**Background**

Makers of façades, vehicle bodies and machine frames buy aluminium bars in 6 m lengths. They need slots, holes and pockets on several sides. Today the bar is turned over and clamped again for each side. They need a CNC router machining centre that takes the whole bar.

**Goals**

- Take bars 6 m long, up to 300 mm wide, 200 mm high and 250 kg.
- Machine the top, front and rear in one clamping.
- Let the operator load one half while the other half is being cut.
- Set the clamping points along the bar without the operator.
- Change between at least eight tools of up to 5 kg each, and run them at up to 18,000 rpm.
- Traverse along the bar at 80 m/min.
- Carry the chips out at one end during work.

**Constraints**

- Floor space: 9.5 by 2.5 m with guards, without the control cabinet, which stands apart.
- Mass: at most 5 t, for one crane lift.
- Supply: 400 V three-phase, 15 kW; air at 7 bar through a G1/2 thread.
- Any heavy part that loses its drive must stop within 250 mm of fall.
- Safety to EN ISO 16090-1.
- Indoors, two shifts, among chips and oil mist.
- 25 machines a year, at a works cost of about €80,000 without the cabinet.
- The maker is a machine builder with its own welding, machining, sheet metal, printing and paint shops. Nearby suppliers offer castings, forgings, extrusions, mouldings, large grinding and milling, gears, heat treatment and plating.

**Design reasoning**

**What a 6 m bar asks for**

The tool must pass over a bar 200 high, reach down beside it, and cover 6 m at 80 m/min. I take 500 N as the cutting force. The heaviest case for the structure is the cutter carrier standing at its front end.

**Move the cutter, not the bar**

Feeding the bar past a fixed head needs twice the bar's length, over 12 m, and the room is 9.5 m. So the bar lies still and a gantry travels 6,900 along a bed 7,900 long.

Across the bar there are two ways. An arm sliding out of the column needs its 1,200 stroke again behind it: 905 to the front guards, 700 to the column's back and 1,200 more make 2.8 m. A saddle on a fixed beam keeps the machine to 2.06 m as drawn.

**One leg, behind the bed**

A portal with two legs would be stiffer, but its front leg would sweep the loading side. I use one column, 200 by 250 with a 12 wall, behind the bed. It carries a 200 by 300 beam with an 8 wall.

Saddle, ram and head weigh about 164 kg, or 1,600 N, and hang up to 855 in front of the column. The beam's stress is 1,600 × 855 / 658,000 = 2 MPa, so stiffness decides the section, not strength. On the X blocks the same weight, 757 in front of rails 260 apart, gives 4.7 kN a rail or 2.3 kN a block. Each block is rated at 38.7 kN; the rest of the gantry and its acceleration have still to be added.

**A bed open down the middle**

Two welded S355 box beams stand 270 apart, and a 250 belt runs between them. Chips that fall between the beams land on it and leave at the right end. The 34 N m gear motor pulls with 34 / 0.06 = 570 N.

Solid beams would weigh 6.2 t against a limit of 5 t; the tubes weigh about 1.8 t. A cast bed would need a pattern 8 m long, which 25 machines a year don't repay.

Both X rails and the rack sit on the rear beam's back, under a sheet cover. Their seats are ground after welding, and rails and rack lie against rows of dowels.

**Eighty metres a minute**

A 50 mm ball screw 7.2 m long whips at about 15.1 × 10⁷ × 45 / 7,200² = 130 rpm, which rules it out. A rack does not depend on length. Its pinion moves 200 a turn, so 80 m/min is 400 rpm, and the 10 to 1 reducer brings the 3 kW servo to its rated 4,000 rpm.

About 725 kg moves. At 7 m/s² that takes 5.1 kN, and the drive peaks at 6.4 kN. At full speed the gantry holds 725 × 1.333² / 2 = 640 J, and each end absorber takes 1,360 J.

Y uses a 32 by 32 ball screw. At 10 m/s² the 164 kg take 1.6 kN of a 2.5 kN peak; the screw's own inertia comes on top.

**A ram that must not fall**

The Z rails ride on the ram, so it lifts clear of the bar. The 1 kW motor hangs inside the ram beside the screw and drives it by a toothed belt. Ram and head weigh 136 kg, or 1,330 N, against 2,180 N rated.

If the belt breaks, the motor's brake holds nothing. Two spring-closed rail brakes of 1,500 N therefore grip the rails directly, 2.25 times the weight. An encoder on the screw's lower end is compared with the motor's, and 1 mm of difference drops the brakes. I estimate a fall of 220 from full downward speed if they close within about 0.1 s.

**Reaching three faces**

A second spindle for the sides would double a costly bought part. Instead one 18,000 rpm electrospindle tilts 90 degrees each way on a hollow strain wave reducer. The longest tool's tip is 350 from the pivot, so 500 N needs 175 N m. A 5 kg tool adds about 15, and the reducer is rated at 265.

At the top of the stroke a 110 long tool clears the supports by 225. At the bottom the tilted axis is 15 above them.

**Vices without motors**

Eight motorised vices would need eight drives and their cables, and the cost aim rules that out. A pin on the gantry drops into a vice's lug and tows it along its rails, and a 1,200 N air clamp then locks it.

Each jaw closes with 0.7 × 1,963 × 0.9 = 1,240 N. At a dry friction of 0.2 on two faces, two vices hold 990 N along the bar. Oil can halve that to the cutting force, so trials on oily bars must set the least number of vices. The air stroke is 25 and the hand setting steps are 20, so no width is missed up to 516. The pads and supports are acetal, to spare the bar's surface.

**Ten tools that travel along**

A magazine at the bed's end costs up to 5.4 s each way. Ten acetal forks on a disc ride on the gantry instead, behind the bed. The lid's top is at 652 and the ram's foot comes down to 658, so the tilted head passes over it to the bar's rear face.

**Cables that bend and twist**

Three chains in series follow X, Y and Z. The Y chain bends 12 mm cables at 100, which is 8.3 diameters against the 7.5 they need. Its lower run lies in a trough welded into the beam's top, which closes the section again.

The spindle's lead and hoses pass through the hollow reducer. They hang free for about 1.07 m, so 90 degrees is 84 degrees a metre, against a rating of 360.

**Making 25 a year**

- Frames: sawn box section and laser-cut plate, welded, then ground, drilled and tapped. Most seats are raised bars or pads, so that the wheel has only them to clean up.
- Covers, hood and brackets: laser-cut and bent sheet, with no press tools.
- Housings, saddle and jaws: milled aluminium.
- Belt cover and pinion guard: printed in nylon, because moulds would not pay.
- Guides, screws, motors, reducers, spindle, cylinders and chains: bought.

**Assembly and service**

The bed is welded, ground, painted and levelled. Then come the conveyor, rails and rack. The welded gantry bolts to its blocks, and the reducer shifts in its port to set the mesh. Vices slide on from the right end.

The ram is built on the bench, joined to the saddle and hung on the beam. Hood and front covers follow, and the barriers go up on site, with the sheet between them. The Z motor lifts out through the ram's top with its plug on, and the Y motor comes out through the rear beam cap once the hood's rear walls are off. One pump greases the X, Y and Z blocks, the ball nuts and the pinion.

**Check against the brief**

- 6 m bars: met. The stops are 6,618 apart.
- Section 300 by 200: met for tools 110 long, which clear the bar by 25; the jaws open to 516. The longest tools that the magazine takes, 170, clear only 165; for them the ram must rise over 35 higher.
- 250 kg: about 31 kg a vice; to be tested.
- Three faces in one clamping: met, with a limit. The ram reaches 92 below the pivot, so vices must be towed clear of low side cuts.
- Loading one half during work: two stops, two stop boxes and two pairs of light curtains serve it, but only while the cutter is within 2.12 m of the left stop or 2.40 m of the right. Cuts further in need longer zone cams, if the hood then still clears the open half; the muting is to be tested.
- Clamps set without the operator: met along the bar, from 0.4 m off the left stop. Jaw width is still set by hand.
- Tools: met, ten places. Changing 5 kg tools is to be tested.
- 18,000 rpm: the spindle is rated for it; its maker must confirm that speed with a 5 kg tool.
- 80 m/min: met by motor speed. At 7 m/s² the reducer sees 162 N m against 150 rated, so its acceleration rating must be confirmed.
- Chips out at one end: met in part. The bar lies against the rear jaws, largely above the rear beam, so many chips land there or behind the bed and must be blown or swept away. Those on the belt leave low and need a flat bin. Before release the fixed jaws must come forward until the bar lies over the belt, with sloped sheets beside it to catch the rest; the longer beam and Y stroke that this takes have to be worked out. Between the beams and the vices these sheets have only 55 of height, so a trial must show that oily chips slide off them.
- Floor space: 8.47 by 2.06 m as drawn. The longer beam, and the fence and the shifted light curtains called for under EN ISO 16090-1, must fit into the 1.03 by 0.44 m left. The curtains alone take at least 0.25 m of the depth, so whether the rest suffices is open.
- Mass: met by estimate as drawn, 4.15 t; the changes still due must fit into the other 0.85 t. The lifting lugs and their M8 screws have to be worked out.
- Supply: the inlet is G1/2. The motors' ratings add up to 12.1 kW; the draw with losses and peaks has to be worked out.
- Fall within 250: 220 estimated for the ram; to be tested. If the tilt belt breaks, a tool's tip could swing down 350: either the reducer's friction is shown to hold the head, or it needs a brake of its own.
- Two shifts among chips and oil mist: to be tested. The X rails and the rack are covered; the rails of Y, Z and the vices are not, and need covers.
- EN ISO 16090-1: not met as drawn. Guards stand only at the front, so the gantry could strike someone at the back or either end. A fixed fence with an interlocked door must close these three sides before release. The light curtains stand 0.13 m in front of the hood, but a hand at 2 m/s covers 0.38 m in the 0.19 s that the gantry takes to brake. They must move out by at least 0.25 m, and further for their response time and resolution, which leaves 0.62 m or more in front of the bed's cover. There someone could stand unseen, or walk into the half that is being cut. A barrier across this lane and a way to notice who stands in it have to be worked out together with the longer beam, whose hood sets the curtains' place. Between the two pairs a 2 mm steel sheet on their posts closes a gap of 0.63 m, through which an arm would reach the gantry without crossing a beam. The curtains cover only 0.57 to 1.65 m above the floor, so an arm can still reach the gantry over or under them, and someone could crawl under. They must become longer at both ends, and the sheet must rise with them. The rest is to be assessed. The model has neither the fence, the moved curtains and that barrier nor the changes for the chips yet: its fixed jaws, beam, Y stroke and light curtains are still the old ones, and it lacks the sloped sheets.
- Cost: not costed yet, which is due before release. Tube weldments, bent sheet, towed vices and a single spindle serve it.

Weak spots still open:

- With only one column, the beam alone bends by 1,600 × 855³ / (3 × 210,000 × 98.7 × 10⁶) = 0.016 mm under the weight of saddle and ram, the column's lean adds about 0.05, and twist and rails come on top; the longer beam that the chips call for will bend more. The whole must be measured, and corrected in the control if needed.
- The spindle's axis passes the right stop's face by only 4.5, so a cutter over 9 mm can't run clear of a bar's end there. That stop must move inward.
- The vices' own chains bend a 6 mm bus cable at about 35, under 6 diameters. Its grade is rated for 5, the other cables' for 7.5.
- At 60 m/min the Y screw turns at 1,875 rpm, and its whip is to be tested.

design.py (build123d, millimetres) builds the pieces and their assembly, and ends with product, the parts list, where each made piece names the folder of its shop programs. Its other words: bodies: what moves as one, the first standing still; joins: how the copies of a body hold; joints: a tree, each at 0 in the pose drawn; couples: gears, screws, belts and cables; cables: drawn only; order: each copy with the way it comes from, and how far; show: about six seconds of the product at work; stands: false if it is held, hung or bolted down; mounted: what a wall, door or bench holds; carries: the load of its use; yearly: how many are made in a year; spec: the ratings, loads, sizes and flows of such a product; drives: what moves each axis; tools: tool points with their payload. Part 1 of 7:

FILE: design.py
"""Long-bed CNC machining centre for aluminium bars: gantry, saddle, ram, tilting spindle, cross vices and chip belt."""
import math
from functools import cache
from typing import NamedTuple

from build123d import *


RIGHT, LEFT, BACK, FRONT, UP, DOWN = (1, 0, 0), (-1, 0, 0), (0, 1, 0), (0, -1, 0), (0, 0, 1), (0, 0, -1)
HERE, BOTH, CUT = [Location()], (1, -1), Mode.SUBTRACT
PITCH = {3: 0.5, 4: 0.7, 5: 0.8, 6: 1, 8: 1.25, 10: 1.5, 12: 1.75, 20: 2.5}  # ISO metric coarse
CLEARANCE = {3: 3.2, 4: 4.5, 5: 5.5, 6: 6.6, 8: 9, 10: 11, 12: 13.5, 20: 22}
HEAD = {3: 5.5, 4: 7, 5: 8.5, 6: 10, 8: 13, 10: 16}  # ISO 4762
COUNTERBORE = {4: 8.5, 5: 9.5, 6: 11, 8: 15, 10: 18}
HEX_KEY = {3: 2.5, 4: 3, 5: 4, 6: 5, 8: 6, 10: 8}
NUT = {6: (10, 5.2), 10: (16, 8.4), 12: (18, 10.8), 20: (30, 18)}  # ISO 4032
LEAD_IN, CYLINDER_THREAD, SHEET, GRIND = 0.8, 16, 2, 0.5
WASHERED, WASHER = "socket screw with captive conical spring washer", (14, 1.5)  # DIN 6796, where a head bears on plastic or a wide hole
M23, PLUG = (23, 10), 72  # keyed hybrid connector, M23 x 1
DOWEL_GRIP = 0.02  # interference of a dowel that stands in one piece only


def on(point, way, across=None):
    """The place whose z runs along way."""
    return Plane(origin=point, z_dir=way, x_dir=across).location


def spread(pitch, count, middle=0):
    return [middle + pitch * (k - (count - 1) / 2) for k in range(count)]


def around(middle, size):
    return middle - size / 2, middle + size / 2


def mid(span):
    return (span[0] + span[1]) / 2


def extent(span):
    return abs(span[1] - span[0])


def grid(xs, ys, zs):
    xs, ys, zs = (v if isinstance(v, (list, tuple)) else [v] for v in (xs, ys, zs))
    return [(x, y, z) for x in xs for y in ys for z in zs]


def ring(circle, angles, z):
    return [(circle / 2 * math.cos(math.radians(a)), circle / 2 * math.sin(math.radians(a)), z) for a in angles]


def within(frames, places):
    return [frame * place for frame in frames for place in places]


class Screws(NamedTuple):
    """A set of screws: spots are where the heads bear, way points out of the work, grip is what they pass through."""
    d: int
    length: float
    grip: float
    way: tuple
    spots: list
    kind: str = "ISO4762"

    def places(self, frames=HERE):
        return within(frames, [on(spot, self.way) for spot in self.spots])

    def at(self, *frames):
        """The same set on units that stand at frames."""
        places = self.places(frames)
        return self._replace(way=tuple(Plane(places[0]).z_dir), spots=[tuple(place.position) for place in places])


class Dowels(NamedTuple):
    """Parallel pins to ISO 8734 whose middles lie in a joint's face."""
    d: int
    length: float
    way: tuple
    spots: list

    def places(self, frames=HERE):
        return within(frames, [on(spot, self.way) * Pos(0, 0, -self.length / 2) for spot in self.spots])


class Guide(NamedTuple):
    """A profile rail and its ball block, ISO 12090-1."""
    size: int
    width: float
    height: float
    waist: float
    screw: int
    sink: float
    top: float
    gap: float
    block: tuple
    holes: tuple
    deep: float

    def rail_screws(self, xs, length):
        return Screws(self.screw, length, self.height - self.sink, UP, grid(xs, 0, self.height - self.sink))

    def block_screws(self, length, grip, kind="ISO4762"):
        return Screws(self.screw, length, grip, UP, grid(around(0, self.holes[0]), around(0, self.holes[1]), self.top + grip), kind)


class Servo(NamedTuple):
    """A flanged servo motor: its face on z = 0, its shaft upward."""
    flange: float
    spigot: float
    circle: float
    screw: int
    shaft: float
    reach: float
    length: float
    angled: bool = False
    lip: float = 10

    def screws(self, length):
        return Screws(self.screw, length, self.lip, DOWN, ring(self.circle, (45, 135, 225, 315), -self.lip))

    def socket(self):
        """Where the plug sits: it leaves sideways, or from an angled socket toward the tail."""
        return on((0, self.flange / 2 + 18, 4 - self.length), DOWN) if self.angled else on((0, self.flange / 2 + 10, 22 - self.length), BACK)


class BallScrew(NamedTuple):
    """A ball screw along z from its fixed shoulder; its housings stand on x = foot, its nut's housing on x = -back."""
    d: float
    lead: float
    thread: float
    journal: float
    groove: float
    bearing: float
    pair: float
    single: float
    lock_nut: tuple
    end: tuple
    nut: tuple
    flange: tuple
    circle: float
    angles: tuple
    screw: int
    foot: float
    back: float
    shoulder: float
    wide: float
    nut_at: float
    tail: float
    buffer: tuple
    bolt: float

    def nut_span(self):
        return self.nut_at, self.nut_at + self.nut[1] - self.flange[1] - 1

    def fixed_screws(self):
        return Screws(8, self.bolt, 54, LEFT, grid(self.foot - 54, around(0, self.wide - 26), (11 - self.pair, self.shoulder - 11)))

    def float_screws(self):
        return Screws(8, self.bolt, 54, LEFT, grid(self.foot - 54, around(0, self.wide - 26), sorted({self.thread + 11, self.thread + self.tail - 11})))

    def cover_screws(self, grip):
        return Screws(5, 20, grip, DOWN, grid(around(0, self.bearing + 3), around(0, self.bearing + 3), -self.pair - grip))

    def flange_screws(self):
        return Screws(self.screw, 30 if self.screw == 8 else 25, self.flange[1], DOWN, ring(self.circle, self.angles, self.nut_at - self.flange[1]))

    def saddle_screws(self):
        low, high = self.nut_span()
        return Screws(8, 35, 21, LEFT, grid(-self.back - 21, around(0, self.flange[0] + 4), (low + 14, high - 14)))

    def buffers(self):
        return [Screws(6, 10, 0, way, grid(10, around(0, self.wide - 25), z)) for way, z in zip((DOWN, UP), self.nut_span())]


class AirCylinder(NamedTuple):
    """A compact cylinder, ISO 21287: its front face on z = 0, its rod upward."""
    bore: float
    stroke: float
    side: float
    length: float
    holes: float
    screw: int
    rod: float
    rod_screw: int
    reach: float
    out: float = 0

    def screws(self, length, grip):
        return Screws(self.screw, length, grip, UP, grid(around(0, self.holes), around(0, self.holes), grip))


class Chain(NamedTuple):
    """A cable chain: its bow about the z axis, its two runs toward -x, the first at y = radius."""
    radius: float
    height: float
    width: float
    pitch: float
    runs: tuple


GUIDE_30 = Guide(size=30, width=28, height=26, waist=20.5, screw=8, sink=12, top=45, gap=6, block=(97, 60, 70), holes=(40, 40), deep=12)
GUIDE_25 = Guide(size=25, width=23, height=22, waist=16.6, screw=6, sink=9, top=40, gap=5.5, block=(84, 48, 58), holes=(35, 35), deep=10)
GUIDE_20 = Guide(size=20, width=20, height=17.5, waist=14.6, screw=5, sink=8.5, top=30, gap=4.6, block=(77, 44, 50), holes=(36, 32), deep=7)

X_RANGE, Y_RANGE, Z_RANGE, A_RANGE = (-3300, 3600), (-275, 925), (-500, 0), (-90, 90)

# Bed
BED_END, END_PLATE = 3950, 10
HALF = BED_END - END_PLATE  # beams and seats are welded from two lengths
BELT_GAP = 135
FRONT_BEAM, REAR_BEAM, BEAM_Z = (-235, -BELT_GAP), (BELT_GAP, 315), (210, 570)
BEAM_WALL, BEAM_CORNER = 16, 24
FOOT_PITCH, FOOT_WIDE, FOOT_Z, FOOT_WALL, FOOT_CAP = 1570, 360, (50, BEAM_Z[0]), 10, 8
FOOT_Y = (FRONT_BEAM[0] + FOOT_CAP, 712)
FEET = [Pos(x, 0, 0) for x in (FOOT_WIDE / 2 - BED_END, *spread(FOOT_PITCH, 4), BED_END - FOOT_WIDE / 2)]
LEVEL_Y, PAD = (-165, 650), (70, 20)
TIE_PLATE = (-175, 465)  # the end plate's lower front corner
SHIELD_NOTCH = ((-292, -225), (497, BEAM_Z[1] + 10))
END_SCREWS = Screws(8, 10, 0, RIGHT, grid(END_PLATE, around(0, 380), (448, 546)), "ISO7380")  # they close the holes for the lifting lugs
SEAT, DOWEL, PIN_OUT = (50, 15), (6, 18), 4  # the seats of rails and rack are ground after welding, and a row of dowels in each is the edge to lay its rail against
SEAT_TOP = BEAM_Z[1] + SEAT[1]
VICE_RAIL_X, VICE_RAIL_Y = (-3480, 3000), (-185, 270)
VICE_RAIL, VICE_RAIL_AT = extent(VICE_RAIL_X), Pos(mid(VICE_RAIL_X), 0, 0)
VICE_SEATS = [Pos(0, y, SEAT_TOP) for y in VICE_RAIL_Y]
VICE_RAILS = within(VICE_SEATS, [VICE_RAIL_AT])
VICE_RAIL_SCREWS = GUIDE_25.rail_screws(spread(60, VICE_RAIL // 60), 25)
VICE_PINS = [Dowels(*DOWEL, UP, grid(spread(540, 6, end / 2), (GUIDE_25.width + DOWEL[0]) / 2, 0)) for end in VICE_RAIL_X[::-1]]
VICE_BUFFER, VICE_BUFFER_STUDS = (20, 20), Screws(6, 10, 0, UP, grid(around(0, VICE_RAIL + 24), 0, 0))
X_RAIL_Z, X_RAIL, X_SEAT = (260, 520), 7800, (3920, 60)
X_RAILS = [on((0, REAR_BEAM[1] + SEAT[1], z), BACK, RIGHT) for z in X_RAIL_Z]
X_RAIL_SCREWS = GUIDE_30.rail_screws(spread(80, 98), 25)
X_PINS = Dowels(*DOWEL, UP, grid(spread(400, 10, X_SEAT[0] / 2), (GUIDE_30.width + DOWEL[0]) / 2, 0))  # under the rail
X_SEATS = [Location(), Pos(-X_SEAT[0], 0, 0)]
RAIL_COVER_Y, RAIL_COVER_Z = (REAR_BEAM[1] - 1, 370), X_RAIL_Z[1] + X_SEAT[1] - SEAT[0] / 2  # sheds the chips behind rails and rack
RAIL_COVERS = [Pos(x, 0, 0) for x in spread(X_SEAT[0] / 2, 4)]
RAIL_COVER_SCREWS = Screws(5, 10, SHEET, UP, grid(spread(480, 4), REAR_BEAM[1] + SEAT[1] / 2, RAIL_COVER_Z + SHEET), "ISO7380")
PINION_TEETH, RACK_TEETH, RACK_PITCH = 30, 150, 20 / 3  # module 2, helical; whole teeth keep the pitch across each joint
RACK, PINION = round(RACK_TEETH * RACK_PITCH), round(PINION_TEETH * RACK_PITCH / math.pi, 2)
RACK_SIDE, RACK_SEAT, RACK_LINE = 24, (45, 20), 398
RACK_Y = REAR_BEAM[1] + RACK_SEAT[1]
RACK_AT = on((0, RACK_Y, RACK_LINE + RACK_SIDE / 2), BACK, RIGHT)
RACKS = [Pos(x, 0, 0) for x in spread(RACK, 7)]
RACK_HALF = RACK * len(RACKS) / 2
RACK_SEATS = [RACK_AT, RACK_AT * Pos(-RACK_HALF, 0, 0)]
RACK_SCREWS = Screws(8, 30, 15, UP, grid(spread(125, 8), 0, 15))
RACK_PINS = Dowels(*DOWEL, UP, grid(spread(RACK / 2, 7, RACK_HALF / 2), -(RACK_SIDE + DOWEL[0]) / 2, 0))
CAP_PORT, PORT_OUT = Screws(8, 8, 0, FRONT, [(0, 0, 150)]), 24

# Front cover
COVER, COVER_Z, COVER_SEAM, COVER_END = 870, (238, 580), 3, 4
COVERS = [Pos(x, 0, 0) for x in spread(COVER, 9)]
COVER_LINE = [(-332, COVER_Z[1]), (-368, COVER_Z[1], 2), (-425, 400, 420), (-378, COVER_Z[0], 2), (-340, COVER_Z[0])]
RIB, RIBS, RIB_WINDOW = 12, [Pos(x, 0, 0) for x in around(0, 600)], ((-332, -252), (400, 445))
COVER_SLOPE = (Vector(0, *COVER_LINE[2][:2]) - Vector(0, *COVER_LINE[3][:2])).normalized()
COVER_PORT, GROMMET = on(Vector(3745, *COVER_LINE[3][:2]) + COVER_SLOPE * 24, Vector(RIGHT).cross(COVER_SLOPE)), (6.5, 15, 22, 3)  # on the flat under the rolled belly
COVER_TOP_SCREWS = Screws(6, 12, SHEET, UP, [(0, -347, COVER_Z[1])], "ISO7380")
COVER_LOW_SCREWS = Screws(6, 12, SHEET, DOWN, [(0, -356, COVER_Z[0])], "ISO7380")

# Front chains: one to each vice, in four lanes
FRONT_CHAIN, FRONT_CHAIN_Z = Chain(radius=38, height=22, width=16, pitch=25, runs=()), 533
FRONT_CHAIN_LINKS, FRONT_CHAIN_START = {1: 172, -1: 144}, 400
TROUGH, TROUGH_Y, TROUGH_Z, LANE = 7660, (-330, -252), (480, 484, 530), 19
LANE_Y = spread(LANE, 4, mid(TROUGH_Y))
TROUGH_SCREWS = Screws(5, 12, extent(TROUGH_Z), UP, [(0, LANE_Y[1], TROUGH_Z[1])], "ISO10642")
TROUGH_RIBS = within(COVERS[:4] + COVERS[5:], RIBS)
ZONES = {side: Pos(0, mid(TROUGH_Y), 0) * Rot(0, 0, 90 - 90 * side) for side in BOTH}
MANIFOLD_X, MANIFOLD_PORTS = (250, 350), (288, 312)
MANIFOLD_SCREWS = Screws(4, 16, 12, UP, grid(around(mid(MANIFOLD_X), 80), 0, TROUGH_Z[1] + 12))
FRONT_CHAIN_SCREWS = Screws(4, 8, 4, UP, grid(FRONT_CHAIN_START - 18, spread(LANE, 4), TROUGH_Z[1] + 4), "ISO10642")

# Chain tray and connector box
TRAY_Y, TRAY_HIGH, TRAY_SHEET = (525, 735), 40, 3
TRAYS = [Pos(k * FOOT_PITCH, 0, 0) for k in range(3)]
TRAY_INSET = 60
TRAY_SCREWS = Screws(6, 12, TRAY_SHEET, UP, grid(around(0, FOOT_PITCH - 2 * TRAY_INSET), 550, FOOT_Z[1] + TRAY_SHEET), "ISO7380")
INLET = ((-160, -22), (425, 555), (FOOT_Z[1], 282))
INLET_SCREWS = Screws(6, 12, 4, UP, [(mid(INLET[0]), INLET[1][0] - 9, FOOT_Z[1] + 4), (INLET[0][1] + 9, INLET[1][1] - 22, FOOT_Z[1] + 4)], "ISO7380")
EARTH_SCREWS, BED_EARTH, TAG = Screws(6, 12, 1, UP, [(0, 0, 1)], WASHERED), on((110, 505, FOOT_Z[1]), UP, LEFT), 28

# Chip conveyor
DRUM, DRUM_WALL, DRUM_WIDE, DRUM_Z, DRUM_OUT, DRUM_SHAFT = 120, 5, 258, 298, 82, 20
BELT, TAKE_UP, CROWN = (250, 3), 25, 0.8
SKID, SKIRT = (50, 25, 3), (30, 5)
HEAD_DRUM, TAIL_DRUM = Pos(BED_END + DRUM_OUT, 0, DRUM_Z), Pos(-BED_END - TAKE_UP - DRUM_OUT, 0, DRUM_Z) * Rot(0, 0, 180)
DRUMS = [HEAD_DRUM, TAIL_DRUM]
CHEEK = 10
CHEEKS = [Rot(turn, 0, 0) * Pos(0, BELT_GAP, 0) for turn in (0, 180)]
CHEEK_SCREWS = Screws(10, 20, CHEEK, RIGHT, grid(CHEEK - DRUM_OUT, 44, around(0, 88)))
TAKE_UP_RODS = Screws(10, 180, 168, RIGHT, [(168 - TAKE_UP - DRUM_OUT, y, z) for _, y, z in CHEEK_SCREWS.spots], "ROD")  # 124 left to tension and track the belt
DRUM_BEARING = on((0, CHEEK, 0), BACK, RIGHT)
DRUM_FLANGE = 12  # UCFL204
DRUM_BEARING_SCREWS = Screws(10, 25, DRUM_FLANGE + 2, UP, grid(around(0, 90), 0, DRUM_FLANGE + 2))
DRUM_GRUBS = Screws(6, 6, 0, BACK, [(0, DRUM_SHAFT / 2 + 6, 29.5)], "ISO4026")
GEAR_Y, WORM_X, DRUM_KEY = (182, 252), 50, (6, 40)
SHAFT_END, KEY_FLOOR = 180, DRUM_SHAFT / 2 - 3.5
TORQUE_SCREWS = Screws(8, 20, 10, RIGHT, [(10 - DRUM_OUT, 268, -50)])

# End stops
STOPS = [Pos(x, 85, 0) for x in (3080, -3550)]
STOP_PLATE, STOP_HEAD, STOP_STEM, STOP_Z = 12, (-200, 241), 80, (466, 694, 812)  # the head ends 2 short of the fixed pads' line
STOP_ROOT, DECK_Z = BELT_GAP - STOPS[0].position.Y, (BEAM_Z[1], BEAM_Z[1] + 12)
STOP_GUIDE_X, STOP_RAIL = (STOP_PLATE / 2 + GUIDE_30.top, STOP_PLATE / 2 + GUIDE_30.top + 20 - GRIND), 180
STOP_RAIL_AT = on((STOP_GUIDE_X[0], 0, DECK_Z[0] - 2 - STOP_RAIL / 2), LEFT, UP)
STOP_RAIL_SCREWS = GUIDE_30.rail_screws(spread(80, 3), 30)
STOP_BLOCK_AT = STOP_RAIL_AT * Pos(40, 0, 0)
STOP_BLOCK_SCREWS = GUIDE_30.block_screws(20, STOP_PLATE, "ISO10642").at(STOP_BLOCK_AT)
DECK_SCREWS = Screws(8, 20, extent(DECK_Z), UP, grid(mid(STOP_GUIDE_X), (-22, 30), DECK_Z[1]), "ISO10642")
STOP_CYLINDER = AirCylinder(bore=32, stroke=80, side=48, length=124, holes=32.5, screw=6, rod=12, rod_screw=8, reach=121, out=80)  # lowered, head and lug leave 25 for fingers
STOP_CYLINDER_AT = Pos(-36, 15, DECK_Z[0])
STOP_CYLINDER_SCREWS = STOP_CYLINDER.screws(25, extent(DECK_Z))._replace(kind="ISO7380").at(STOP_CYLINDER_AT)
STOP_ROD_SCREWS = Screws(8, 20, 10, UP, [(0, 0, STOP_CYLINDER.reach + 10)]).at(STOP_CYLINDER_AT)

VICE_X = (2675, 2552, 2360, 212, -665, -850, -973, -1096)
VICES = [Pos(x, 0, 0) for x in VICE_X]
VICE_Z = SEAT_TOP + GUIDE_25.top
WEB_X, BASE_X, VICE_Y, BASE_TOP, WEB_TOP = (-25, -5), (-42, 12), (-288, 350), VICE_Z + 12, 715
VICE_BLOCKS = within(VICE_SEATS, [Pos(mid(WEB_X), 0, 0)])
VICE_BLOCK_SCREWS = GUIDE_25.block_screws(20, BASE_TOP - VICE_Z).at(*VICE_BLOCKS)
SUPPORT_X, SUPPORT_TOP = (-25, 23), 735
SUPPORT_SCREWS = Screws(6, 20, 10, UP, grid(mid(WEB_X), (-250, 30, 310), WEB_TOP + 10), WASHERED)
JAW_RAIL, JAW_RAIL_AT = 470, on((WEB_X[1], 111, 672), RIGHT, BACK)
JAW_RAIL_SCREWS = GUIDE_20.rail_screws(spread(60, 8), 20).at(JAW_RAIL_AT)
JAW_BLOCKS = [JAW_RAIL_AT * Pos(x, 0, 0) for x in around(0, 294)]
BAR_X, BAR_Y, BAR_Z = (25, 55), (-375, 300), (631, 717)
DRAW_BAR_SCREWS = GUIDE_20.block_screws(35, extent(BAR_X), "ISO10642").at(*JAW_BLOCKS)
SLOT_NECK, SLOT_ROOM = (10.2, 6), (17, 8)
POST_X, POST_Y, POST_TOP = (-25, 35), (VICE_Y[1], 390), 800
FIXED_JAW_SCREWS = Screws(8, 45, 30, BACK, grid(mid(WEB_X), POST_Y[0] + 30, (652, 698)))
TOW_X, TOW_Y, TOW_PIN, LUG_TOP = 17, 420, 16, 697
JAW_Y, JAW_Z, JAW_HEAD = (48, 110, 128), (BAR_Z[1], SUPPORT_TOP, 752, 806), 50  # the toe stands 4 behind the pad's face
JAW_PAD, TALL_PAD, PAD_Z = (50, 30, 22), (70, 62, 22), (752, 784)  # the moving pad faces both fixed ones
FIXED_PADS = [on((POST_X[1] - JAW_PAD[0] / 2, POST_Y[0], z), FRONT, RIGHT) for z in PAD_Z]
MOVING_PAD = on((BAR_X[1] - TALL_PAD[0] / 2, JAW_Y[1], mid(PAD_Z)), BACK, RIGHT)
PAD_SCREWS = Screws(6, 20, 10, UP, [(0, 0, 10)], WASHERED)
TALL_PAD_SCREWS = PAD_SCREWS._replace(spots=grid(0, (-19, 6), PAD_SCREWS.grip))
JAW_BOLT_AT, LEVER_Z = Pos(mid(BAR_X), 90, BAR_Z[1] - SLOT_NECK[1]), 56
JAW_BOLT, BOLT_NECK, BOLT_HEAD, BOLT_TOP = 12, 9.5, (20, 16, 7), LEVER_Z + 6
JAW_BOLT_LINE = [(BOLT_HEAD[0] / 2, -BOLT_HEAD[2]), (BOLT_HEAD[0] / 2, 0), (BOLT_NECK / 2, 0), (BOLT_NECK / 2, 8), (JAW_BOLT / 2, 8),
                 (JAW_BOLT / 2, BOLT_TOP - LEAD_IN), (JAW_BOLT / 2 - LEAD_IN, BOLT_TOP)]
DIMPLE, DRAW = (4.5, 10), 1  # the bolt's countersunk hole lies so far under the lever's axis
SLOT_FLOOR = BAR_Z[1] - SLOT_NECK[1] - SLOT_ROOM[1]
JAW_PIN, JAW_STEP, JAW_STEPS, JAW_LIFT = (8, 40), 20, range(-16, 10), 9  # the pin drops into a row of holes in the T-slot's floor
JAW_PIN_AT = Pos(mid(BAR_X), 105, SLOT_FLOOR - JAW_LIFT + 1)
LEVER_STUD = Screws(8, 11, 0, RIGHT, [(extent(BAR_X) / 2, 0, LEVER_Z)]).at(JAW_BOLT_AT)
JAW_CYLINDER = AirCylinder(bore=50, stroke=25, side=65, length=70, holes=46.5, screw=8, rod=16, rod_screw=10, reach=48)
JAW_AXIS_Z, YOKE, YOKE_HALF, YOKE_FOOT = 588, 15, 34, (51.5, 60, 22)
JAW_CYLINDER_AT = on((mid(BAR_X), 0, JAW_AXIS_Z), BACK, RIGHT)
JAW_CYLINDER_SCREWS = JAW_CYLINDER.screws(25, YOKE).at(JAW_CYLINDER_AT)
YOKE_SCREWS = Screws(6, 25, BASE_TOP - VICE_Z, UP, grid(around(mid(WEB_X), 36), (YOKE / 2, YOKE_FOOT[1] - YOKE / 2), BASE_TOP))
DRAG_Y = (JAW_CYLINDER.reach, 91, 150)
JAW_ROD_SCREWS = Screws(10, 45, 33, BACK, [(mid(BAR_X), DRAG_Y[0] + 33, JAW_AXIS_Z)])
DRAG_SCREWS = Screws(8, 35, 21, DOWN, grid(mid(BAR_X), (110, 137), BAR_Z[0] - 21))
LOCK_X, LOCK_Y, LOCK_WIDE, LOCK_PLATE = (28, 63), VICE_RAIL_Y[1], 75, 4  # on the rear rail, under the work and near the tow lug
LOCK_SCREWS = Screws(6, 10, LOCK_PLATE, UP, grid(around(mid(LOCK_X), 20), around(LOCK_Y, 20), VICE_Z), "ISO7380")
LOCK_PLATE_SCREWS = Screws(6, 16, LOCK_PLATE, DOWN, grid(around(mid(WEB_X), 36), around(LOCK_Y, 72), VICE_Z - LOCK_PLATE))
VICE_VALVE_Y, VICE_VALVE_Z = (-130, -84), (VICE_Z - 40, VICE_Z)
VICE_VALVE_SCREWS = Screws(5, 20, BASE_TOP - VICE_Z, UP, grid(around(mid(WEB_X), 36), mid(VICE_VALVE_Y), BASE_TOP))
VICE_PORTS = grid(BASE_X[0] + 9, around(mid(VICE_VALVE_Y), 30), VICE_Z)
HOSE_ARM_X, HOSE_ARM_Y, HOSE_ARM_Z, HOSE_ARM = (-100, BASE_X[1]), (TROUGH_Y[0], -248, -215), (586, VICE_Z), 3
HOSE_SLOT = (-66, -42)
HOSE_ARM_SCREWS = Screws(5, 12, HOSE_ARM, DOWN, grid(around(mid(WEB_X), 36), -228, VICE_Z - HOSE_ARM))
VICE_SIDES = [1 if x > 0 else -1 for x in VICE_X]

# Gantry: one column behind the bed, whose beam reaches over vices, stops and stop boxes
PLATE, SLIDE_X, SLIDE_Z = 25, (-300, 238), (228, 590)
BLOCK_FACE, BLOCK_LEDGE = REAR_BEAM[1] + SEAT[1] + GUIDE_30.top, 2
SLIDE_Y = (BLOCK_FACE - BLOCK_LEDGE, BLOCK_FACE - BLOCK_LEDGE + PLATE)
COLLAR_Z, COLUMN_BASE_Z = (SLIDE_Z[1], SLIDE_Z[1] + PLATE), (300, 300 + PLATE)
X_BLOCKS = [Pos(x, 0, 0) for x in around(mid(SLIDE_X), 440)]
X_BLOCK_SCREWS = GUIDE_30.block_screws(30, PLATE - BLOCK_LEDGE - 4).at(*X_BLOCKS)
BRIDGE_X, BRIDGE_Z, BRIDGE_WALL, BRIDGE_CAP = (-62, 138), (1200, 1500), 8, 8
COLUMN_Y, COLUMN_WALL, COLUMN_CORNER = (450, 700), 12, 18
HOOD_Y, HOOD_HALF = 245, 898
BRIDGE_Y = around(HOOD_Y, 2 * (HOOD_HALF - 2 * SHEET - BRIDGE_CAP))
X_SERVO = Servo(flange=130, spigot=110, circle=145, screw=8, shaft=24, reach=55, length=270)
X_RATIO, REDUCER, REDUCER_SHAFT = 10, 140, 25
X_DRIVE = on((-170, SLIDE_Y[1], RACK_LINE - PINION / 2), FRONT, RIGHT)
X_SERVO_AT = X_DRIVE * Pos(0, 0, -REDUCER)
REDUCER_SCREWS = Screws(8, 25, 12, DOWN, grid(around(0, 156), around(0, 100), -12))
HUB_SCREWS = Screws(6, 20, 8, RIGHT, [(8, 19, 22 - REDUCER)])
PINION_Z = (SLIDE_Y[1] - RACK_Y - RACK_SIDE - 1, SLIDE_Y[1] - RACK_Y - 1)
PINION_SCREWS = Screws(10, 20, 4, UP, [(0, 0, PINION_Z[1])])
REDUCER_PORT = 82
PINION_GUARD_SCREWS = Screws(5, 16, 6, UP, grid(around(0, REDUCER_PORT + 26), 0, PLATE + 6))
GREASE_NOZZLE = (PINION / 2 - 1, 12, mid(PINION_Z) - 6)
# Two safety switches read two cam tracks: one track alone says in which half the gantry is, both together that it nears an end
LIMIT_X, LIMIT_Z, CAM, ZONE_CAM, SLOW_DOWN, CAM_OVER = 60, (447, 479), 10, 2460, 150, 60
LIMITS = [Pos(LIMIT_X, 0, z) for z in LIMIT_Z]
LIMIT_SCREWS = Screws(4, 20, 12, FRONT, grid(around(0, 26), SLIDE_Y[0] - 12, -15))
LIMIT_GLAND = Screws(12, 8, 0, BACK, [(0, SLIDE_Y[1], 0)])
ABSORBER, ABSORBER_NUT, ABSORBER_Z, ABSORBER_BAY, LUG_FROM, OVERRUN = (45, 75, 195), (57, 9.5), 400, (100, 66), 154, 8  # the right one strikes the floor of a bay in the slide plate
X_BUFFERS = [on((edge + travel + side * OVERRUN, mid(SLIDE_Y), ABSORBER_Z), (side, 0, 0), BACK) for edge, travel, side in zip((SLIDE_X[0], SLIDE_X[1] - ABSORBER_BAY[0]), X_RANGE, (-1, 1))]
GREASE_PUMP, PUMP_AT = (120, 105, 210), Pos(mid(BRIDGE_X), COLUMN_Y[1], 720)
PUMP_SCREWS = Screws(6, 16, 6, BACK, grid(around(0, GREASE_PUMP[0] + 20), 6, (15, 75)))
GREASER, X_GREASER_AT = (64, 40, 10), on((-75, SLIDE_Y[0], 458), FRONT, RIGHT)
GREASER_SCREWS = Screws(4, 20, GREASER[2], UP, grid(around(0, 36), 0, GREASER[2]), "ISO10642")
X_CHAIN = Chain(radius=163, height=75, width=130, pitch=85, runs=(1870, 2040))  # each chain is drawn as one stiff piece, screwed at one end
X_CHAIN_Y = 630
X_CHAIN_AT = on((SLIDE_X[1] + 2 + X_CHAIN.runs[0], X_CHAIN_Y, COLLAR_Z[1] - X_CHAIN.height / 2 - X_CHAIN.radius), FRONT, RIGHT)
X_CHAIN_SCREWS = Screws(6, 16, 5, BACK, grid(-X_CHAIN.runs[0] - 20, X_CHAIN.radius + X_CHAIN.height / 2 + 5, around(0, 90)))
ANCHOR = 3  # each chain's other end link goes between two cheeks; its side screws are left off, as the chain is drawn stiff
X_ANCHORS = [Pos(X_CHAIN_AT.position.X - X_CHAIN.runs[1] + 40, X_CHAIN_Y, FOOT_Z[1] + TRAY_SHEET) * Rot(0, 0, turn) for turn in (0, 180)]
X_ANCHOR_SCREWS = Screws(6, 16, ANCHOR + TRAY_SHEET, UP, grid(around(0, 50), X_CHAIN.width / 2 + 20, ANCHOR), "ISO7380")
GANTRY_EARTH = on((BRIDGE_X[1], 660, 450), RIGHT, UP)
CLEAT, CABLE_X = (132, 24, 32), BRIDGE_X[1] + 18
CLEATS = [on((BRIDGE_X[1], y, z), RIGHT, BACK) for y, z in ((613, 960), (613, 1320), (725, 1270))]
CLEAT_SCREWS = Screws(6, 40, CLEAT[2], UP, grid(around(0, CLEAT[0] - 22), 0, CLEAT[2]), WASHERED)

# Y axis
Y_AXIS_Z, Y_RAIL, Y_RAIL_MID, Y_BAR = mid(BRIDGE_Z), 1680, 200, (40, 60)
Y_RAILS = [on((BRIDGE_X[0] - Y_BAR[1], Y_RAIL_MID, z), LEFT, BACK) for z in around(Y_AXIS_Z, 200)]
Y_RAIL_SCREWS = GUIDE_25.rail_screws(spread(60, 28), 25)
SADDLE_Y = -130
SADDLE = Pos(0, SADDLE_Y, 0)
SADDLE_FACE = BRIDGE_X[0] - Y_BAR[1] - GUIDE_25.top
SADDLE_X, SADDLE_WIDE, SADDLE_Z = (SADDLE_FACE - 30, SADDLE_FACE), 400, (1215, 1620)
Y_BLOCKS = [on((SADDLE_FACE + GUIDE_25.top, y, rail.position.Z), LEFT, BACK) for rail in Y_RAILS for y in around(0, 330)]
SADDLE_SCREWS = GUIDE_25.block_screws(30, 22)
Y_SCREW = BallScrew(d=32, lead=32, thread=1370, journal=25, groove=23.9, bearing=52, pair=30, single=15, lock_nut=(38, 9, 1.5), end=(20, 30), nut=(58, 71), flange=(92, 15, 68),
                    circle=74, angles=(60, 120, 240, 300), screw=8, foot=52 + GRIND, back=38, shoulder=15, wide=146, nut_at=990, tail=45, buffer=(25, 45, 40), bolt=70)
Y_PAD, NIP = 10 - GRIND, 0.4  # the drive's pads are ground with the rail bars; a thrust pair stands proud of its seat, so that the cover clamps it
Y_DRIVE = on((BRIDGE_X[0] - Y_PAD - Y_SCREW.foot, 790, Y_AXIS_Z), FRONT, RIGHT)
Y_SERVO = Servo(flange=100, spigot=95, circle=115, screw=8, shaft=19, reach=45, length=205)
Y_MOUNT_Z, COUPLING_Z, BEARING_COVER = (-135, -111, -61), (-115, -50), 8
Y_SERVO_AT = Pos(0, 0, Y_MOUNT_Z[0]) * Rot(0, 0, 180)
Y_MOUNT_SCREWS = Screws(8, 25, 16, LEFT, grid(Y_SCREW.foot - 16, around(0, 86), (-96, -73)))
Y_HOUSING_DOWELS, Y_MOUNT_DOWELS = (Dowels(*DOWEL, LEFT, grid(Y_SCREW.foot, around(0, apart), z)) for apart, z in ((84, -8), (50, -121)))
Y_CHAIN = Chain(radius=100, height=36, width=100, pitch=45, runs=(156, 520))
Y_CHAIN_X, Y_CHAIN_SUNK = 15, 56  # the lower run lies in a trough, which is welded into the bridge's top and closes its section again
Y_TROUGH_X = around(Y_CHAIN_X, 2 * (Y_CHAIN_X - BRIDGE_X[0] - BRIDGE_WALL))
Y_TROUGH_Z, Y_TROUGH_END, Y_TROUGH_BEND = (BRIDGE_Z[1] - Y_CHAIN_SUNK - BRIDGE_WALL, BRIDGE_Z[1]), 260, 10
BRIDGE_LEDGE, BRIDGE_CUTTER, WELD_GAP = BRIDGE_Z[1] - 2 * BRIDGE_WALL, 16, 1
Y_CHAIN_AT = on((Y_CHAIN_X, -376, BRIDGE_Z[1] - Y_CHAIN_SUNK + Y_CHAIN.height / 2 + Y_CHAIN.radius), LEFT, FRONT)
Y_CHAIN_SCREWS = Screws(6, 12, 5, BACK, grid(-Y_CHAIN.runs[1] - 20, 5 - Y_CHAIN.radius - Y_CHAIN.height / 2, around(0, 84)), "ISO7380")
CABLE_BOX = ((SADDLE_FACE, 75), (-100, 228), (1635, 1708))
CABLE_BOX_SCREWS = Screws(6, 12, SHEET, RIGHT, grid(SADDLE_FACE + SHEET, (-58, 58), 1608), "ISO7380")
Y_ANCHOR_AT = Pos(Y_CHAIN_X, CABLE_BOX[1][0] + 32, CABLE_BOX[2][1] - SHEET)
Y_ANCHOR_SCREWS = Screws(6, 16, SHEET + ANCHOR, UP, grid(around(0, 60), 0, SHEET), "ISO7380")
Z_ANCHOR_SCREWS = Screws(6, 16, ANCHOR, LEFT, grid(SADDLE_X[0] - ANCHOR, 165, (1570, 1605)), "ISO7380")
SADDLE_GREASER_AT, PIPE_Y, PIPE_PITCH = on((SADDLE_FACE, 0, 1572), RIGHT, BACK), 130, 7
PIPE_Z, Z_NUT_PIPE = spread(PIPE_PITCH, 3, SADDLE_GREASER_AT.position.Z), (SADDLE_FACE, 0, 1560)
TANK, TANK_AT = (120, 128), Pos(-125, 298, SADDLE_Z[1] + 6)
TANK_SCREWS = Screws(6, 16, 6, DOWN, grid(around(0, 70), 0, -6))
TANK_SHELF_SCREWS = Screws(6, 16, 6, UP, grid(mid(SADDLE_X) - 2, (140, 185), SADDLE_Z[1] + 6))

# Ram
Z_BAR, Z_RAIL, RAM_WIDE, RAM_Z, RAM_WALL, RAM_TOP = (40, 30), 960, 260, (1160, 2135), 8, 12
RAM_FACE = SADDLE_X[0] - GUIDE_25.top - Z_BAR[1]
RAM_X = (RAM_FACE - 120, RAM_FACE)
RAM_BEND = 12
ENTRY, ENTRY_AT, ENTRY_HOSES = (200, 58, 8), on((RAM_X[0], 58, 1745), LEFT, DOWN), (8, 6, 6)
ENTRY_PORTS = [Pos(x, 0, ENTRY[2] + 6) for x in (-58, -24, 8, 34, 60)]
ENTRY_SCREWS = Screws(5, 16, ENTRY[2], UP, grid(around(0, ENTRY[0] - 20), 0, ENTRY[2]))
LOOP_CLAMP, LOOP_BORE = (50, 20, 32), 22  # from here the spindle's lead and hoses run free, in a loop across the ram
LOOP_CLAMP_AT = on((RAM_FACE - RAM_TOP - 1 - LOOP_CLAMP[0] / 2, RAM_WIDE / 2 - RAM_WALL, 1817), FRONT, RIGHT)
LOOP_CLAMP_SCREWS = CLEAT_SCREWS._replace(grip=RAM_WALL + LOOP_CLAMP[2] / 2, way=DOWN, spots=grid(around(0, 35), 0, -RAM_WALL))
LOOP_RADIUS, LOOP_LEG_X, LOOP_SAG = RAM_WIDE / 2 - RAM_WALL - LOOP_CLAMP[2] / 2, RAM_FACE - RAM_TOP - LOOP_BORE / 2 - 2, 8  # the bundle lies low in the sleeve, where its bend begins
Z_RAILS = [on((RAM_FACE + Z_BAR[1], y, mid(RAM_Z)), RIGHT, UP) for y in around(0, 185)]
Z_RAIL_SCREWS = GUIDE_25.rail_screws(spread(60, 16), 25)
Z_BLOCKS = within(Z_RAILS, [Pos(z - mid(RAM_Z), 0, 0) for z in (1252, 1562)])
Z_SCREW = BallScrew(d=25, lead=10, thread=660, journal=20, groove=19, bearing=47, pair=28, single=14, lock_nut=(32, 9, 1), end=(16, 30), nut=(40, 85), flange=(62, 12, 48),
                    circle=51, angles=(45, 135, 225, 315), screw=6, foot=35 + GRIND, back=35, shoulder=19, wide=110, nut_at=553, tail=22, buffer=(22, 32, 24), bolt=65)
Z_DRIVE = on((RAM_FACE - GRIND + Z_SCREW.foot, 0, RAM_Z[1] - Z_SCREW.pair), DOWN, LEFT)
Z_KEY, Z_KEY_AT = (5, 20), on((0, Z_SCREW.end[0] / 2 - 3, -59), BACK, RIGHT)
Z_TRACK = ((RAM_FACE - GRIND, RAM_FACE), around(0, Z_SCREW.wide + 10), RAM_Z)  # ground with the rail bars, for the screw's housings
Z_BRAKE, Z_BRAKES, BRAKE_PORT = (99, 60), within(Z_RAILS, [Pos(1465 - mid(RAM_Z), 0, 0)]), Pos(37, 0, GUIDE_25.top)  # springs close them on the rails
ENCODER, ENCODER_SHAFT, ENCODER_RING = (40, 32), (8, 12), (20, 7)  # on the screw's lower end, so that a lost belt is seen
ENCODER_AT, ENCODER_LEAD = Pos(0, 0, Z_SCREW.thread + Z_SCREW.tail), Pos(0, -28, 17.5)
ENCODER_SCREWS = Screws(4, 10, 0.5, UP, ring(62, (45, 225), 0.5))
ENCODER_END, LEAD_HOLE = ENCODER[1] + 1 + ENCODER_RING[1], 9
RAM_TOP_SCREWS = Screws(8, 25, RAM_TOP, UP, grid(RAM_FACE + Z_BAR[1] / 2, [rail.position.Y for rail in Z_RAILS], RAM_Z[1] + RAM_TOP))
RAM_FOOT_SCREWS = Screws(6, 12, SHEET, DOWN, [(x, y, RAM_Z[0] - SHEET) for x, y, _ in RAM_TOP_SCREWS.spots], "ISO7380")
Z_SERVO = Servo(flange=80, spigot=70, circle=90, screw=6, shaft=16, reach=35, length=185, angled=True)
BELT_PITCH, BELT_WIDE, Z_TEETH, Z_CENTRES = 5, 15, (30, 24), 99.9  # HTD 5M, 335 long
Z_SERVO_AT = Pos(Z_DRIVE.position.X - Z_CENTRES, 0, RAM_Z[1] + RAM_TOP)
MOTOR_PLATE = (92, 156, 8)
MOTOR_PLATE_SCREWS = Screws(6, 20, MOTOR_PLATE[2], UP, grid(around(0, 62), around(0, 126), MOTOR_PLATE[2]), WASHERED)
Z_PULLEYS = [Pos(Z_DRIVE.position.X - x, 0, RAM_Z[1] + 37) for x in (0, Z_CENTRES)]
Z_GRUBS = Screws(5, 8, 0, FRONT, [(0, -Z_SERVO.shaft / 2 - 8, -15)], "ISO4026")
BELT_COVER, BELT_COVER_AT = (210, 110, 42), Pos(Z_DRIVE.position.X - Z_CENTRES / 2, 0, RAM_Z[1] + RAM_TOP)
BELT_COVER_SCREWS = Screws(5, 16, 6, UP, grid(18, around(0, BELT_COVER[1] + 16), 6))
Z_CHAIN = Chain(radius=147, height=45, width=105, pitch=46, runs=(92, 529))
Z_CHAIN_Y = 192
Z_CHAIN_AT = on((-375, Z_CHAIN_Y, RAM_Z[1] + RAM_TOP + 5 + Z_CHAIN.runs[0]), FRONT, UP)
Z_CHAIN_SCREWS = Screws(6, 16, 5, RIGHT, grid(-Z_CHAIN.runs[0], Z_CHAIN.radius + Z_CHAIN.height / 2 + 14, around(0, 70)))
TRUNK = ((-380, -295), (-RAM_WIDE / 2 - 25, -RAM_WIDE / 2), (1440, 2205))
TRUNK_SCREWS = Screws(6, 12, SHEET, FRONT, grid(mid(TRUNK[0]) + 22, TRUNK[1][1] - SHEET, (1680, 2080)))
JUNCTION_SCREWS = Screws(5, 12, SHEET, FRONT, [(mid(TRUNK[0]) + 22, TRUNK[1][0], TRUNK[2][1] - 12)], "ISO7380")

# Tilting head
PIVOT_Z, HEAD_PLATE, HEAD_PAD, A_RATIO, A_TEETH, A_CENTRES = 1250, 25, 10 - GRIND, 100, (48, 24), 299.4  # belt 780 long
HEAD_X = (RAM_Z[0] - PIVOT_Z, 365)
A_DRIVE = on((RAM_X[0] - HEAD_PAD - HEAD_PLATE, 0, PIVOT_Z), LEFT, UP)
HEAD_PLATE_SCREWS = Screws(8, 40, HEAD_PLATE, UP, grid((-70, 70, 210, 345), around(0, 170), 0))
HEAD_DOWELS = Dowels(8, 18, UP, grid(140, around(0, 170), -HEAD_PLATE))
WAVE_BODY, WAVE_FLANGE, WAVE_OUT, WAVE_IN, WAVE_SHAFT, WAVE_BORE = 140, (175, 14), 30, -48, 55, 46  # strain wave unit, size 40
WAVE_OUTPUT, WAVE_PILOT = 118, (70, 3)
WAVE_SCREWS = Screws(6, 25, WAVE_FLANGE[1], UP, ring(158, range(0, 360, 30), WAVE_FLANGE[1]))
CRADLE, SLEEVE, SLEEVE_BORE = ((HEAD_X[0], 115), 170, 20), (44, 54, 4), 40
SLEEVE_MOUTH = (42.4, 2)  # flared where the spindle's lead bends out of it
SLEEVE_Z = (WAVE_IN - 25, WAVE_OUT + CRADLE[2])
CRADLE_SCREWS = Screws(6, 20, 11, UP, ring(88, range(0, 360, 30), WAVE_OUT + 11))
A_PULLEY_Z = WAVE_IN - 10
A_PULLEY_SCREWS = Screws(4, 25, 20, DOWN, ring(55, range(0, 360, 60), WAVE_IN - 20))
A_SERVO = Servo(flange=80, spigot=70, circle=90, screw=6, shaft=16, reach=42, length=170)
A_POCKET = HEAD_PLATE - 8
A_SERVO_AT = on((A_CENTRES, 0, -A_POCKET), DOWN, BACK)
A_NUT_AT = on((0, 0, A_POCKET - HEAD_PLATE - A_SERVO.lip), DOWN)
A_PINION_AT = A_SERVO_AT * Pos(0, 0, -A_PULLEY_Z - A_POCKET)
A_GRUBS = Screws(5, 8, 0, RIGHT, [(A_SERVO.shaft / 2 + 8, 0, -15)], "ISO4026")
A_STOP_CIRCLE, STOP_PIN, STOP_POST = 204, (12, 36), (16, 45)
A_STOPS = ring(A_STOP_CIRCLE, (105, -105), 0)
SPINDLE_SIDE, NOSE, TOOL = 110, 180, 110
SPINDLE_X = A_DRIVE.position.X - WAVE_OUT - CRADLE[2] - SPINDLE_SIDE / 2
SPINDLE_AT = Pos(SPINDLE_X, 0, PIVOT_Z)
SPINDLE_SCREWS = Screws(8, 30, 15, LEFT, grid(SPINDLE_SIDE / 2 - 15, around(0, 140), (-70, 0, 70)))
SPINDLE_DOWELS = Dowels(8, 18, LEFT, grid(SPINDLE_SIDE / 2, around(0, 140), 35))
LEAD_POCKET = 12  # the spindle's lead and hoses leave its foot here, and pass the sleeve with their plug
TAPER = [(15.875, 0), (8.904, 47.8)]  # ISO 7388-1 size 30 (DIN 69871), 7 to 24
FLANGE_Z, GROOVE, GROOVE_Z, GROOVE_FLANK = (-3.2, -19.1), (44.3, 3.75), -11.1, math.tan(math.radians(30))  # its flange of 50, with a V groove of 60 degrees

# Tool magazine; it lies low, so that the tilted head passes over it to the bar's rear face
MAGAZINE, TOOL_CIRCLE, FORK_TURNS = Pos(SPINDLE_X, 830, 0), 340, spread(28.5, 10, 180)  # ten forks, and a shutter that closes the lid's opening between changes
ARM_Z, RISER, DISC_Z, FORK = (367, 392), (130, 92, 449), (549, 559), 8  # tools hang free to 170 from the gauge line

INDEXER_SCREWS = Screws(6, 25, 12, UP, ring(112, (45, 135, 225, 315), RISER[2] + 12))
INDEXER_SOCKET = on((34, 0, ARM_Z[0] - 33), RIGHT)  # short enough to pass down through the riser
DISC_SCREWS = Screws(6, 20, extent(DISC_Z), UP, ring(50, range(0, 360, 60), DISC_Z[1]))  # ISO 9409-1 circle 50
SHUTTER_AT, *FORKS = [Rot(0, 0, -turn - 90) * Pos(TOOL_CIRCLE / 2, 0, DISC_Z[1]) for turn in (0, *FORK_TURNS)]
FORK_SEAT, FORK_LIP, FORK_TIP = GROOVE[0] / 2 + 0.1, 21, (18, 24)
FORK_MOUTH = [(math.sqrt(FORK_SEAT ** 2 - FORK_LIP ** 2), FORK_LIP), FORK_TIP]
FORK_SCREWS = Screws(6, 16, FORK, UP, grid(-58, around(0, 30), FORK), WASHERED)
SHUTTER_SCREWS = FORK_SCREWS._replace(grip=SHEET, spots=[(x, y, SHEET) for x, y, _ in FORK_SCREWS.spots])
TOOL_GUARD, LID_Z, LID_LIP, LID_OPENING = (424, 3), 650, 22, (120, -110)
TOOL_GUARD_SCREWS = Screws(6, 12, TOOL_GUARD[1], UP, grid(around(0, 176), around(0, 80), ARM_Z[1] + TOOL_GUARD[1]), "ISO7380")
MAGAZINE_LID_SCREWS = Screws(5, 10, SHEET, UP, grid(around(0, TOOL_GUARD[0] + LID_LIP + 4), around(0, 320), LID_Z + SHEET), "ISO7380")

# Tow pin
TOW_BLOCK = ((BRIDGE_X[1], 205), (394, 540), (740, 780))
TOW_CYLINDER = AirCylinder(bore=32, stroke=25, side=48, length=69, holes=32.5, screw=6, rod=12, rod_screw=8, reach=7)
TOW_AT = on((175, TOW_Y, TOW_BLOCK[2][1]), DOWN, RIGHT)
TOW_SHANK = TOW_PIN / 2 - 0.04
TOW_PIN_LINE = [(3.2, -10), (4, -9.2), (4, -2.5), (3.1, -2.5), (3.1, 0), (TOW_SHANK, 0), (TOW_SHANK, 60), (TOW_SHANK - 2, 64)]  # M8 into the cylinder's rod
TOW_CYLINDER_SCREWS = TOW_CYLINDER.screws(40, 32).at(TOW_AT)
TOW_BLOCK_SCREWS = Screws(8, 65, 56, RIGHT, grid(BRIDGE_X[1] + 56, (475, 525), mid(TOW_BLOCK[2])))
TOW_GUARD_TOP = 895
TOW_GUARD_SCREWS = Screws(6, 12, SHEET, RIGHT, grid(TOW_BLOCK[0][1] + SHEET, (453, 500), mid(TOW_BLOCK[2])), "ISO7380")
SENSOR_BOX_SCREWS = Screws(4, 10, SHEET, DOWN, grid(190, (490, 520), TOW_GUARD_TOP - SHEET))
FINDER = ((BRIDGE_X[1] + 2, BRIDGE_X[1] + 26), (TOW_BLOCK[1][0], TOW_BLOCK[1][0] + 30), (TOW_BLOCK[2][0] - 12, TOW_BLOCK[2][0]))  # it faces the fixed jaws' backs, 4 away
FINDER_SCREWS = Screws(4, 20, extent(FINDER[2]), DOWN, grid(FINDER[0][0] + 6, around(mid(FINDER[1]) + 3, 14), FINDER[2][0]))

# Terminal box and valves under the bridge
TERMINAL_BOX, TERMINAL_AT = (200, 130, 60), on((mid(BRIDGE_X), 1010, BRIDGE_Z[0]), DOWN, RIGHT)
TERMINAL_SCREWS = Screws(6, 12, 4, UP, grid(around(0, 152), around(0, TERMINAL_BOX[1] + 18), 4), "ISO7380")
LID_SCREWS = Screws(4, 12, 4, UP, grid(around(0, TERMINAL_BOX[0] - 14), around(0, TERMINAL_BOX[1] - 14), TERMINAL_BOX[2] + 4))
GLAND_X, GLAND_Z = (-56, -28, 16, 56), 24
BOARD, BOARD_Z = (160, 80, 1.6), 12
BOARD_SCREWS = Screws(3, 8, BOARD[2], UP, grid(around(0, BOARD[0] - 10), around(0, BOARD[1] - 10), BOARD[2]))
VALVES, VALVE_X, VALVES_AT = (130, 70, 55), spread(26, 5), on((mid(BRIDGE_X), 770, BRIDGE_Z[0]), DOWN, RIGHT)
VALVE_SCREWS = Screws(6, 16, 8, UP, grid(around(0, VALVES[0] + 16), 0, 8))

# Hood
HOOD_X, HOOD_Z, PANEL_HALF = (-720, 200), (1040, 1612), 560
HOOD = Pos(0, HOOD_Y, 0)
CAP_END, WING_ANGLE, WING_TOP, SEAM = -210, 12, 1598, 32
WING_BEND = CAP_END - 10
WING_HALF = HOOD_HALF - SHEET - (WING_BEND - HOOD_X[0]) * math.tan(math.radians(WING_ANGLE))
STAY_Y = 45
PANEL_SCREWS = Screws(6, 10, SHEET, RIGHT, grid(HOOD_X[1], around(STAY_Y, 66), (1149, 1281)), "ISO7380")
CAP_SCREWS = {side: Screws(6, 12, 2 * SHEET, (0, side, 0), grid((-130, 25), side * HOOD_HALF, (1130, upper)), "ISO7380") for side, upper in zip(BOTH, (1480, 1310))}
SEAM_SCREWS = {side: Screws(6, 12, 2 * SHEET, (0, -side, 0), grid(HOOD_X[1] - 20, side * (PANEL_HALF - SHEET), (1110, 1560)), "ISO7380") for side in BOTH}
SCREEN_POST, SCREEN_Z, SCREEN = (50, 30), (WING_TOP + 4, 2140), 4
WING_SCREWS = Screws(5, 8, SHEET, LEFT, grid(HOOD_X[0], around(0, 2 * PANEL_HALF + 26), (1130, 1550)), "ISO7380")
END_PANEL_SCREWS = Screws(5, 8, SHEET, LEFT, grid(HOOD_X[0], around(0, 2 * PANEL_HALF - 26), (1130, 1550)), "ISO7380")
SCREEN_SCREWS = Screws(5, 10, SCREEN, LEFT, grid(HOOD_X[0] + SHEET - SCREEN, around(0, 2 * PANEL_HALF), (1660, 1860, 2060)), WASHERED)
HOOD_ARM, HOOD_RAIL, FRAME_Z, ARM_HALF, ARM_BENDS = 10, (30, 60), 1168, extent(BRIDGE_Y) / 2, (-165, -625)
RAIL_HALF = round(ARM_HALF - HOOD_ARM - extent(ARM_BENDS) * math.tan(math.radians(WING_ANGLE)))
RAIL_X = HOOD_X[0] + SHEET + SCREEN_POST[1]
HOOD_ARMS = [Pos(0, 0, FRAME_Z) * Rot(turn, 0, 0) for turn in (180, 0)]
HOOD_ARM_SCREWS = Screws(6, 16, HOOD_ARM, FRONT, grid((-140, -60), ARM_HALF - HOOD_ARM, around(0, 32)))
CURTAIN, CURTAIN_Z, HEM_Z, CURTAIN_GAP, STUD_Z, STRIP = 3, (705, 1078), 822, 5, 1062, 55
SLIT = 1
CURTAIN_X = (HOOD_X[0] + SHEET, HOOD_X[1] - SHEET - CURTAIN)
SIDE_CURTAIN, WING_CURTAIN = 405, 495
SIDE_WALLS = [on((WING_BEND + 6 + SIDE_CURTAIN / 2, side * (HOOD_HALF - 2 * SHEET), STUD_Z), (0, -side, 0), (side, 0, 0)) for side in (-1, 1)]
WING_WALLS = [Pos(mid((WING_BEND, HOOD_X[0])), side * mid((HOOD_HALF - SHEET, WING_HALF)), STUD_Z) * Rot(0, 0, side * WING_ANGLE) * on((0, -side * SHEET, 0), (0, -side, 0), (side, 0, 0)) for side in (-1, 1)]
LONG_BARS = [on((HOOD_X[1] - SHEET, 0, STUD_Z), LEFT, BACK), on((CURTAIN_X[0], 0, STUD_Z), RIGHT, BACK)]
CAP_BARS = [on((HOOD_X[1] - SHEET, side * mid((PANEL_HALF, HOOD_HALF)), STUD_Z), LEFT, BACK) for side in (-1, 1)]
WING_BARS = [bar for side, wall, wing in zip((-1, 1), SIDE_WALLS, WING_WALLS) for bar in (wall, wing, on((CURTAIN_X[0], side * mid((PANEL_HALF, WING_HALF)), STUD_Z), RIGHT, BACK))]
STUD, LONG_STUDS, SHORT_STUDS = (6, 15), spread(350, 4), spread(150, 2)

# Lamp poles, stop boxes, socket and air
POLE, POLE_Y, POLE_Z, POLE_PLATE, OUTRIGGER = 45, 300, (355, 2015), 20, 300
POLES = [Pos(BED_END + POLE_PLATE + POLE / 2, POLE_Y, 0), Pos(-BED_END - POLE_PLATE - OUTRIGGER - POLE / 2, POLE_Y, 0)]
POLE_PLATES = [on((side * BED_END, POLE_Y, 460), (side, 0, 0), BACK) for side in BOTH]
POLE_SCREWS = Screws(10, 30, POLE_PLATE, UP, grid(-48, around(0, 160), POLE_PLATE))
TOWER, TOWER_Z, LAMP = 70, POLE_Z[1] + 8, 56
POLE_TIES, POLE_CABLE_Z = (590, 1080, 1635, 1940), (1130, 1800)  # cable ties on the right pole, and where its cable leaves the pole and goes in again
TOWER_SCREWS = Screws(4, 12, 5, UP, ring(54, (45, 135, 225, 315), TOWER_Z + 5))
LAMP_Z = TOWER_Z + 135
STOP_BOXES = [Pos(x, 0, SEAT_TOP) for x in (3314, -3885)]
STOP_ARM, STOP_ARM_Y, STOP_BOX, STOP_BOX_Y = (100, 20, 3), (-475, VICE_RAIL_Y[0] + GUIDE_25.width / 2), (110, 150, 72), -355
STOP_ARM_SCREWS = Screws(6, 12, STOP_ARM[2], UP, grid(around(0, 76), STOP_ARM_Y[1] - 15, STOP_ARM[2]))
STOP_BOX_SCREWS = Screws(4, 12, STOP_ARM[2], DOWN, grid(0, around(STOP_BOX_Y, 110), STOP_ARM[1] - STOP_ARM[2]))
